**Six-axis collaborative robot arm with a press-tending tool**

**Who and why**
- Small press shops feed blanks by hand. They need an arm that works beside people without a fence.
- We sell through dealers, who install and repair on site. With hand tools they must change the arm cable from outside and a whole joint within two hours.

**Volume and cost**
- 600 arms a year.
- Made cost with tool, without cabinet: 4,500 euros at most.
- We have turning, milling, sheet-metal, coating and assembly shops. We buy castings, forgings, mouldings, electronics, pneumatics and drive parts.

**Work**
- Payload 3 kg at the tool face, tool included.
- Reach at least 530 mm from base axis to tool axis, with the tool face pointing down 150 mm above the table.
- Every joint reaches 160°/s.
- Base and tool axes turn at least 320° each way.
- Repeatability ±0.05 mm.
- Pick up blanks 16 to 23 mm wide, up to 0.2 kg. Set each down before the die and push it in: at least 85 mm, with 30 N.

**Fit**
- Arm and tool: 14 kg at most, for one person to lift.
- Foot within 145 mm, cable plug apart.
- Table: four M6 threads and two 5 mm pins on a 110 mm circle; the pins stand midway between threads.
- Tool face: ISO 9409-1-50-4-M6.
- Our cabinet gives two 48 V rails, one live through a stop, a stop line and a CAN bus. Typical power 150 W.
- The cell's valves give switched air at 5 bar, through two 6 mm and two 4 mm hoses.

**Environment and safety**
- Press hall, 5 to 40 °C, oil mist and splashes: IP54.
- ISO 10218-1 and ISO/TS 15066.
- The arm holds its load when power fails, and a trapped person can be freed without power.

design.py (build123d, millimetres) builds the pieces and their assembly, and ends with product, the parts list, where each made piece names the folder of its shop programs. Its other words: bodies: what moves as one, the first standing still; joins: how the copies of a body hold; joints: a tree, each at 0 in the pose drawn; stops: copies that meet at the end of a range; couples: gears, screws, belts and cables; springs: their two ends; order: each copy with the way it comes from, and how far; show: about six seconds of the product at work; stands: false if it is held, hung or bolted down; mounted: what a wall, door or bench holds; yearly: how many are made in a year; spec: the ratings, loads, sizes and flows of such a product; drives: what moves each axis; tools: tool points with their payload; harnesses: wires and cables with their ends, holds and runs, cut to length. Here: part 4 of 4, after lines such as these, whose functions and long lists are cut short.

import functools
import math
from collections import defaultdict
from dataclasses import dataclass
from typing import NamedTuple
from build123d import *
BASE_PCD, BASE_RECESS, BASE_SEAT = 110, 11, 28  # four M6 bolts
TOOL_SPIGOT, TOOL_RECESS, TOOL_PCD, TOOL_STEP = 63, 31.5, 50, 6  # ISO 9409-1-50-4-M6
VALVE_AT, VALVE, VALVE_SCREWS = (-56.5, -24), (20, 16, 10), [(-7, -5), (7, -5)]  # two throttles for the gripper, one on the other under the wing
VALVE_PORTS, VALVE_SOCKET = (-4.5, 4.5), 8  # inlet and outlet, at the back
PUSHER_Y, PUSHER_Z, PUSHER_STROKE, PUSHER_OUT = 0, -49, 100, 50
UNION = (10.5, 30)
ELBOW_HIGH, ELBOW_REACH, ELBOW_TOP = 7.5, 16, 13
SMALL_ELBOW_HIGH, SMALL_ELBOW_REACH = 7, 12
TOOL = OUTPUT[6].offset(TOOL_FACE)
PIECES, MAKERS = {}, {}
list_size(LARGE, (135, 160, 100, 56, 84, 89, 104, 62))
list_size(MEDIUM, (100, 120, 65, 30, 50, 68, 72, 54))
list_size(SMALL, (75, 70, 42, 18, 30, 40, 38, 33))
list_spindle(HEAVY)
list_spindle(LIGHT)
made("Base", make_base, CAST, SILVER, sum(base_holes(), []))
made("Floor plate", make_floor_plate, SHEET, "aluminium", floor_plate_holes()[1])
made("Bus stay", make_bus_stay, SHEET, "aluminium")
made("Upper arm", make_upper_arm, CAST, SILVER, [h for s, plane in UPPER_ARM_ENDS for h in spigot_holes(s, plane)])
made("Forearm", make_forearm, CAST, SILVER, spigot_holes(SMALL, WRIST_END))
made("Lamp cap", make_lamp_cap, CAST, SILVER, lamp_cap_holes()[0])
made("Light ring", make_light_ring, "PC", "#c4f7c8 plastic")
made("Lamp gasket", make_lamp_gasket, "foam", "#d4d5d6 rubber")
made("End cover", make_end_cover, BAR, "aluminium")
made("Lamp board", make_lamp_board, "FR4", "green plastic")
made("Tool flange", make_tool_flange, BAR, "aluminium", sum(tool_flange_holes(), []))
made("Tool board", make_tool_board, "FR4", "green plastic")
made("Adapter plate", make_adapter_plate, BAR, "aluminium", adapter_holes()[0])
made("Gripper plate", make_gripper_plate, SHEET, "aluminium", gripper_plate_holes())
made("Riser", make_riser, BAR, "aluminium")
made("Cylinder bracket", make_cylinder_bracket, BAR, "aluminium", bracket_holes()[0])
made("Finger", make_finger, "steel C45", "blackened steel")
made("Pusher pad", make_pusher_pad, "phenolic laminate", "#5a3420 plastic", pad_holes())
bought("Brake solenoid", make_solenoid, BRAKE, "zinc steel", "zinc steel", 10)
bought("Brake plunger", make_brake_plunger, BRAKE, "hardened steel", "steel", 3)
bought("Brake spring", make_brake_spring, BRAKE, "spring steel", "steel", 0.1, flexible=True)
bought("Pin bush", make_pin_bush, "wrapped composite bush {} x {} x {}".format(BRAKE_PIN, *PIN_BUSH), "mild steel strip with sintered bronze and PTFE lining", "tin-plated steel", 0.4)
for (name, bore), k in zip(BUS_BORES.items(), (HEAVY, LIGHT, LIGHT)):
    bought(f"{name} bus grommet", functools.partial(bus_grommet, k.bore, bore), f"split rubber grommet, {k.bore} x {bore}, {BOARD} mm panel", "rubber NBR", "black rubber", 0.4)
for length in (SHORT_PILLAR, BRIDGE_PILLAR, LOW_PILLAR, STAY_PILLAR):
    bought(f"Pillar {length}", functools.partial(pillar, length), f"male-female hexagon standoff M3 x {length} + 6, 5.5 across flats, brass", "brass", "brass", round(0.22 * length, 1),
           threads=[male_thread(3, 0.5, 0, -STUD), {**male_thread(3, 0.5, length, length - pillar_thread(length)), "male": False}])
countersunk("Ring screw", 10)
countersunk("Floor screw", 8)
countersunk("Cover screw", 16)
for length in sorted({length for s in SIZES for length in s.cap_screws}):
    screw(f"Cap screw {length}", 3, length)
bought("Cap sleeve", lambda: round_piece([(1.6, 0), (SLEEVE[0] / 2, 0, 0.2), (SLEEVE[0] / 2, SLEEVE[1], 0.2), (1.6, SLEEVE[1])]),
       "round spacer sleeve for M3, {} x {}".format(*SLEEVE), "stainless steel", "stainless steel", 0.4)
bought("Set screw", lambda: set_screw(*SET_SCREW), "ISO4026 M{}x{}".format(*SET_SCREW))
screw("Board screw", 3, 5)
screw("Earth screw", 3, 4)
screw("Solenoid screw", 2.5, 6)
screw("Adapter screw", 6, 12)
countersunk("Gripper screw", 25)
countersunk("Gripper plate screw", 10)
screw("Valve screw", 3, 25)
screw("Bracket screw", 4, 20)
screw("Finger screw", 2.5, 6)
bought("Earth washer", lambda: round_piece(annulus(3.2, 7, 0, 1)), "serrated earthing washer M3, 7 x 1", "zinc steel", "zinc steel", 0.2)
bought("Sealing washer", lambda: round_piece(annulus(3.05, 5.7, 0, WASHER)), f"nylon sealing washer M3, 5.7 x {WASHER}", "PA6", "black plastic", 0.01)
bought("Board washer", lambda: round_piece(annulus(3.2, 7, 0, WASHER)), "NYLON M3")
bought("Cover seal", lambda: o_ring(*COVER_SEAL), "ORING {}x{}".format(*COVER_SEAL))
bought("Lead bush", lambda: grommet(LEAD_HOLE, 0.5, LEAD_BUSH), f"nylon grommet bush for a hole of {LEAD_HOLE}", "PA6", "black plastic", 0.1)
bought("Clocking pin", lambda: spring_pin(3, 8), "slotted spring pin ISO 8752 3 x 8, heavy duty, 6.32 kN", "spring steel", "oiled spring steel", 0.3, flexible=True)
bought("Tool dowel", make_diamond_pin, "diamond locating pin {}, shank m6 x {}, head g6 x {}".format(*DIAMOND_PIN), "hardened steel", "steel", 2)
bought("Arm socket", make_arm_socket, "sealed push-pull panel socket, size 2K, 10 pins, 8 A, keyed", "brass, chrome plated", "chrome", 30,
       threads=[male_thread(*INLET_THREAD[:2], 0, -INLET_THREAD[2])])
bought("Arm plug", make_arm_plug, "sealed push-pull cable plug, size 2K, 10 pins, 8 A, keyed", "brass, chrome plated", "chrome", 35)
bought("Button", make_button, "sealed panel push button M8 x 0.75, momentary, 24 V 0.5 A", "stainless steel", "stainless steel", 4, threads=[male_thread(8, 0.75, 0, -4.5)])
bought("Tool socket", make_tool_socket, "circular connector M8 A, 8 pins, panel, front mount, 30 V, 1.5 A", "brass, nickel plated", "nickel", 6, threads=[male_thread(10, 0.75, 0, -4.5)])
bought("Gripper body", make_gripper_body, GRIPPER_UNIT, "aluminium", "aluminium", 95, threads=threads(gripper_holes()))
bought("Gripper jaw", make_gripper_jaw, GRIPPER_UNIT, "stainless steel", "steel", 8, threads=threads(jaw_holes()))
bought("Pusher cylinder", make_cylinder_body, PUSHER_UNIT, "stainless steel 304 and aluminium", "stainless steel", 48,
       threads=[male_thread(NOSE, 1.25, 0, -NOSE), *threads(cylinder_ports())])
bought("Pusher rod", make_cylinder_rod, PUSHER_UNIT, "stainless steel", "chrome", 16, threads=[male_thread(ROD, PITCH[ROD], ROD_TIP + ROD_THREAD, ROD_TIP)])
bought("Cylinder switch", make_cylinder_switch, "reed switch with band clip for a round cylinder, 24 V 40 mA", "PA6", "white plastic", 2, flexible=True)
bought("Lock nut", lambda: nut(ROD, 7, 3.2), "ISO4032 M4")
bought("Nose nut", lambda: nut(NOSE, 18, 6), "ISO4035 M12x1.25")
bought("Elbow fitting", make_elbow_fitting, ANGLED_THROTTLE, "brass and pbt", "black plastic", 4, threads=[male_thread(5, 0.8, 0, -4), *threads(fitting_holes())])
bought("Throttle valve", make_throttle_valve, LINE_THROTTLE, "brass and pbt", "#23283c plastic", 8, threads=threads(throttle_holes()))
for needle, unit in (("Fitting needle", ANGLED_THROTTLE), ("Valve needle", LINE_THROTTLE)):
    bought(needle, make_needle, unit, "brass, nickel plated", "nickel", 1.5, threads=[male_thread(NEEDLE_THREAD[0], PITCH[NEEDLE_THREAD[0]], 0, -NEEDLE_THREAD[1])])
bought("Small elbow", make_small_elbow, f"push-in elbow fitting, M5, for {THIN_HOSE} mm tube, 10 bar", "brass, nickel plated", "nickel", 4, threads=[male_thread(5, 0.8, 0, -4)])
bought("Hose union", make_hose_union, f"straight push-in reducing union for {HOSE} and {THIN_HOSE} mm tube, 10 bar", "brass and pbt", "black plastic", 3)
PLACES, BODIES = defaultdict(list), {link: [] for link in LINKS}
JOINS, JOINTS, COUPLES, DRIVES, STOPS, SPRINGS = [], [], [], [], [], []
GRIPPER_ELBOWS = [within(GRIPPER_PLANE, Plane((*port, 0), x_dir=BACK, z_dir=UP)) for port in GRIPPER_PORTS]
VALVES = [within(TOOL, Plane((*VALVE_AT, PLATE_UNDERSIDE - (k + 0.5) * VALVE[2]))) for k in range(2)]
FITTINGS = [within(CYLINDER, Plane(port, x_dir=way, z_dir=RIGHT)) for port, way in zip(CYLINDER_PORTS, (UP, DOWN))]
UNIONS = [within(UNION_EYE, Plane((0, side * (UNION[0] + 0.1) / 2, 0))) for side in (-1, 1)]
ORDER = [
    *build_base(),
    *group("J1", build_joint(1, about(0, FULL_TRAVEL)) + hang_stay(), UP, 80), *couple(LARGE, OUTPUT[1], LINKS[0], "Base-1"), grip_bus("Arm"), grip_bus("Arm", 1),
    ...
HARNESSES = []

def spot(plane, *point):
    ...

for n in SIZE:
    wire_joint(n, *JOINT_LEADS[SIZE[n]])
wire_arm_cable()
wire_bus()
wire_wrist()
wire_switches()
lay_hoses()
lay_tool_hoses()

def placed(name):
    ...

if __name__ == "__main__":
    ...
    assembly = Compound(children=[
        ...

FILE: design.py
        *placed("Large gear case"),  # Large gear case
        *placed("Large circular spline"),  # Large circular spline
        *placed("Large module screw"),  # Large module screw
        *placed("Large encoder board"),  # Large encoder board
        *placed("Pillar 5"),  # Pillar 5
        *placed("Large drive board"),  # Large drive board
        *placed("Board screw"),  # Board screw
        *placed("Large housing"),  # Large housing
        *placed("Large gear screw"),  # Large gear screw
        *placed("Large flange screw"),  # Large flange screw
        *placed("Clocking pin"),  # Clocking pin
        *placed("Ring screw"),  # Ring screw
        *placed("Large band"),  # Large band
        *placed("Upper arm"),  # Upper arm
        *placed("Medium rotor shaft"),  # Medium rotor shaft
        *placed("Medium magnet rotor"),  # Medium magnet rotor
        *placed("Medium motor carrier"),  # Medium motor carrier
        *placed("Medium brake plate"),  # Medium brake plate
        *placed("Small ball bearing inner ring"),  # Small ball bearing inner ring
        *placed("Small ball bearing outer ring"),  # Small ball bearing outer ring
        *placed("Small shaft seal"),  # Small shaft seal
        *placed("Small circlip"),  # Small circlip
        *placed("Small seal nut"),  # Small seal nut
        *placed("Small tube seal"),  # Small tube seal
        *placed("Medium star wheel"),  # Medium star wheel
        *placed("Medium tube bridge"),  # Medium tube bridge
        *placed("Small tube bearing inner ring"),  # Small tube bearing inner ring
        *placed("Small tube bearing outer ring"),  # Small tube bearing outer ring
        *placed("Medium wave spring"),  # Medium wave spring
        *placed("Small wave spring"),  # Small wave spring
        *placed("Small clutch disc"),  # Small clutch disc
        *placed("Medium output flange"),  # Medium output flange
        *placed("Small flange grommet"),  # Small flange grommet
        *placed("Medium output bearing inner ring"),  # Medium output bearing inner ring
        *placed("Medium cable tube"),  # Medium cable tube
        *placed("Wrist bus grommet"),  # Wrist bus grommet
        *placed("Tool bus grommet"),  # Tool bus grommet
        *placed("Medium cup dowel"),  # Medium cup dowel
        *placed("Small motor encoder ring"),  # Small motor encoder ring
        *placed("Small output encoder ring"),  # Small output encoder ring
        *placed("Medium stator"),  # Medium stator
        *placed("Medium stator windings"),  # Medium stator windings
        *placed("Small plate screw"),  # Small plate screw
        *placed("Medium wave generator"),  # Medium wave generator
        *placed("Small friction washer"),  # Small friction washer
        *placed("Small backing washer"),  # Small backing washer
        *placed("Medium output bearing outer ring"),  # Medium output bearing outer ring
        *placed("Medium flexspline"),  # Medium flexspline
        *placed("Medium cup screw"),  # Medium cup screw
        *placed("Medium gear case"),  # Medium gear case
        *placed("Medium circular spline"),  # Medium circular spline
        *placed("Medium module screw"),  # Medium module screw
        *placed("Medium encoder board"),  # Medium encoder board
        *placed("Medium drive board"),  # Medium drive board
        *placed("Medium housing"),  # Medium housing
        *placed("Medium gear screw"),  # Medium gear screw
        *placed("Medium flange screw"),  # Medium flange screw
        *placed("Medium band"),  # Medium band
        *placed("Forearm"),  # Forearm
        *placed("Small rotor shaft"),  # Small rotor shaft
        *placed("Small magnet rotor"),  # Small magnet rotor
        *placed("Small motor carrier"),  # Small motor carrier
        *placed("Small brake plate"),  # Small brake plate
        *placed("Small star wheel"),  # Small star wheel
        *placed("Small tube bridge"),  # Small tube bridge
        *placed("Small output flange"),  # Small output flange
        *placed("Small output bearing inner ring"),  # Small output bearing inner ring
        *placed("Small cable tube"),  # Small cable tube
        *placed("Small cup dowel"),  # Small cup dowel
        *placed("Small stator"),  # Small stator
        *placed("Small stator windings"),  # Small stator windings
        *placed("Small wave generator"),  # Small wave generator
        *placed("Small output bearing outer ring"),  # Small output bearing outer ring
        *placed("Small flexspline"),  # Small flexspline
        *placed("Small cup screw"),  # Small cup screw
        *placed("Small gear case"),  # Small gear case
        *placed("Small circular spline"),  # Small circular spline
        *placed("Small module screw"),  # Small module screw
        *placed("Small encoder board"),  # Small encoder board
        *placed("Small drive board"),  # Small drive board
        *placed("Small housing"),  # Small housing
        *placed("Small gear screw"),  # Small gear screw
        *placed("Small flange screw"),  # Small flange screw
        *placed("Small band"),  # Small band
        *placed("Tool flange"),  # Tool flange
        *placed("Tool board"),  # Tool board
        *placed("Tool socket"),  # Tool socket
        *placed("Button"),  # Button
        *placed("Large cap gasket"),  # Large cap gasket
        *placed("Large cap"),  # Large cap
        *placed("Cap sleeve"),  # Cap sleeve
        *placed("Sealing washer"),  # Sealing washer
        *placed("Cap screw 16"),  # Cap screw 16
        *placed("Cap screw 25"),  # Cap screw 25
        *placed("Medium cap gasket"),  # Medium cap gasket
        *placed("Medium cap"),  # Medium cap
        *placed("Cap screw 30"),  # Cap screw 30
        *placed("Cap screw 50"),  # Cap screw 50
        *placed("Small cap gasket"),  # Small cap gasket
        *placed("Small cap"),  # Small cap
        *placed("Cap screw 40"),  # Cap screw 40
        *placed("Lamp cap"),  # Lamp cap
        *placed("Lamp gasket"),  # Lamp gasket
        *placed("Board washer"),  # Board washer
        *placed("Lamp board"),  # Lamp board
        *placed("Light ring"),  # Light ring
        *placed("Cover seal"),  # Cover seal
        *placed("End cover"),  # End cover
        *placed("Cover screw"),  # Cover screw
        *placed("Floor plate"),  # Floor plate
        *placed("Earth washer"),  # Earth washer
        *placed("Earth screw"),  # Earth screw
        *placed("Floor screw"),  # Floor screw
        *placed("Adapter plate"),  # Adapter plate
        *placed("Tool dowel"),  # Tool dowel
        *placed("Gripper body"),  # Gripper body
        *placed("Pusher cylinder"),  # Pusher cylinder
        *placed("Pusher rod"),  # Pusher rod
        *placed("Elbow fitting"),  # Elbow fitting
        *placed("Fitting needle"),  # Fitting needle
        *placed("Gripper jaw"),  # Gripper jaw
        *placed("Finger"),  # Finger
        *placed("Finger screw"),  # Finger screw
        *placed("Cylinder switch"),  # Cylinder switch
        *placed("Cylinder bracket"),  # Cylinder bracket
        *placed("Bracket screw"),  # Bracket screw
        *placed("Nose nut"),  # Nose nut
        *placed("Lock nut"),  # Lock nut
        *placed("Pusher pad"),  # Pusher pad
        *placed("Adapter screw"),  # Adapter screw
        *placed("Small elbow"),  # Small elbow
        *placed("Riser"),  # Riser
        *placed("Gripper plate"),  # Gripper plate
        *placed("Gripper screw"),  # Gripper screw
        *placed("Throttle valve"),  # Throttle valve
        *placed("Valve needle"),  # Valve needle
        *placed("Valve screw"),  # Valve screw
        *placed("Gripper plate screw"),  # Gripper plate screw
        *placed("Base hose tie"),  # Base hose tie
        *placed("Shoulder hose tie"),  # Shoulder hose tie
        *placed("Arm root hose tie"),  # Arm root hose tie
        *placed("Upper arm hose tie"),  # Upper arm hose tie
        *placed("Waist hose tie"),  # Waist hose tie
        *placed("Elbow hose tie"),  # Elbow hose tie
        *placed("Forearm hose tie"),  # Forearm hose tie
        *placed("Wrist hose tie"),  # Wrist hose tie
        *placed("Hand hose tie"),  # Hand hose tie
        *placed("Neck hose tie"),  # Neck hose tie
        *placed("Flange hose tie"),  # Flange hose tie
        *placed("Union hose tie"),  # Union hose tie
        *placed("Hose union"),  # Hose union
    ])

# Through each fitting between a hose and its port; the switching valves belong to the cell
AIR_PASSAGES = [(UNIONS, (0, 0, UNION[1] / 2 - 1), (0, 0, 1 - UNION[1] / 2)), (FITTINGS, (ELBOW_REACH - 1, 0, ELBOW_HIGH), (0, 0, -3)),
                (VALVES, *((x, VALVE[1] / 2 + VALVE_SOCKET - 1, 0) for x in VALVE_PORTS)), (GRIPPER_ELBOWS, (SMALL_ELBOW_REACH - 1, 0, SMALL_ELBOW_HIGH), (0, 0, -3))]

product = {
    "name": "Six-axis collaborative robot arm, 3 kg",
    "yearly": 600,
    "pieces": PIECES,
    "bodies": BODIES,
    "joins": JOINS,
    "joints": JOINTS,
    "stops": STOPS,
    "couples": COUPLES,
    "springs": SPRINGS,
    "drives": DRIVES,
    "tools": [{"on": "Tool flange-1", "at": list(TOOL.origin), "payload_kg": 3}],
    "harnesses": HARNESSES,
    "order": ORDER,
    "show": [{"move": {"left jaw": 5, "right jaw": 5, "pusher": PUSHER_OUT}, "seconds": 0.4},
             {"move": {"J2": -18, "J3": -4, "J4": -22}, "seconds": 0.6},
             {"move": {"J1": -70, "J2": -22, "J3": -20, "J4": -42, "J5": 30, "J6": 30}, "seconds": 1.1},
             {"move": {"J1": -95, "J2": 8, "J3": -35, "J4": -27, "J5": 0, "J6": 0}, "seconds": 0.9},
             {"move": {"left jaw": 0, "right jaw": 0}, "seconds": 0.3},
             {"move": {"J2": 5.8, "J3": -40.5, "J4": -34.7}, "seconds": 0.3},
             {"move": {"J1": -91.2, "J2": -2.2, "J3": -27.7, "J4": -29.9, "J6": -3.8}, "seconds": 0.3},
             {"move": {"J2": 0.8, "J3": -22.2, "J4": -21.4}, "seconds": 0.3},
             {"move": {"pusher": PUSHER_OUT - PUSHER_STROKE}, "seconds": 0.5},
             {"move": {"J1": -50, "J2": -18, "J3": -10, "J4": -28, "J6": -45, "pusher": 0}, "seconds": 0.8},
             {"move": {"J1": 0, "J2": 0, "J3": 0, "J4": 0, "J6": 0}, "seconds": 0.9}],
    "stands": False,
    "mounted": ["Base-1"],  # by four M6 bolts of the user's
    # The mass is the arm's 12 kg and 0.5 kg for the tool.
    "spec": {"grams": 12500, "volts": 48, "watts": 150, "ip": 54, "mates": [["Tool flange-1", f"PCD {TOOL_PCD}"], ["Base-1", f"PCD {BASE_PCD}"]],
             "flows": [{"of": "air", "bar": 5, "in": spot(plane, *inlet), "out": spot(plane, *outlet), "bore": 1.5} for planes, inlet, outlet in AIR_PASSAGES for plane in planes]},
}
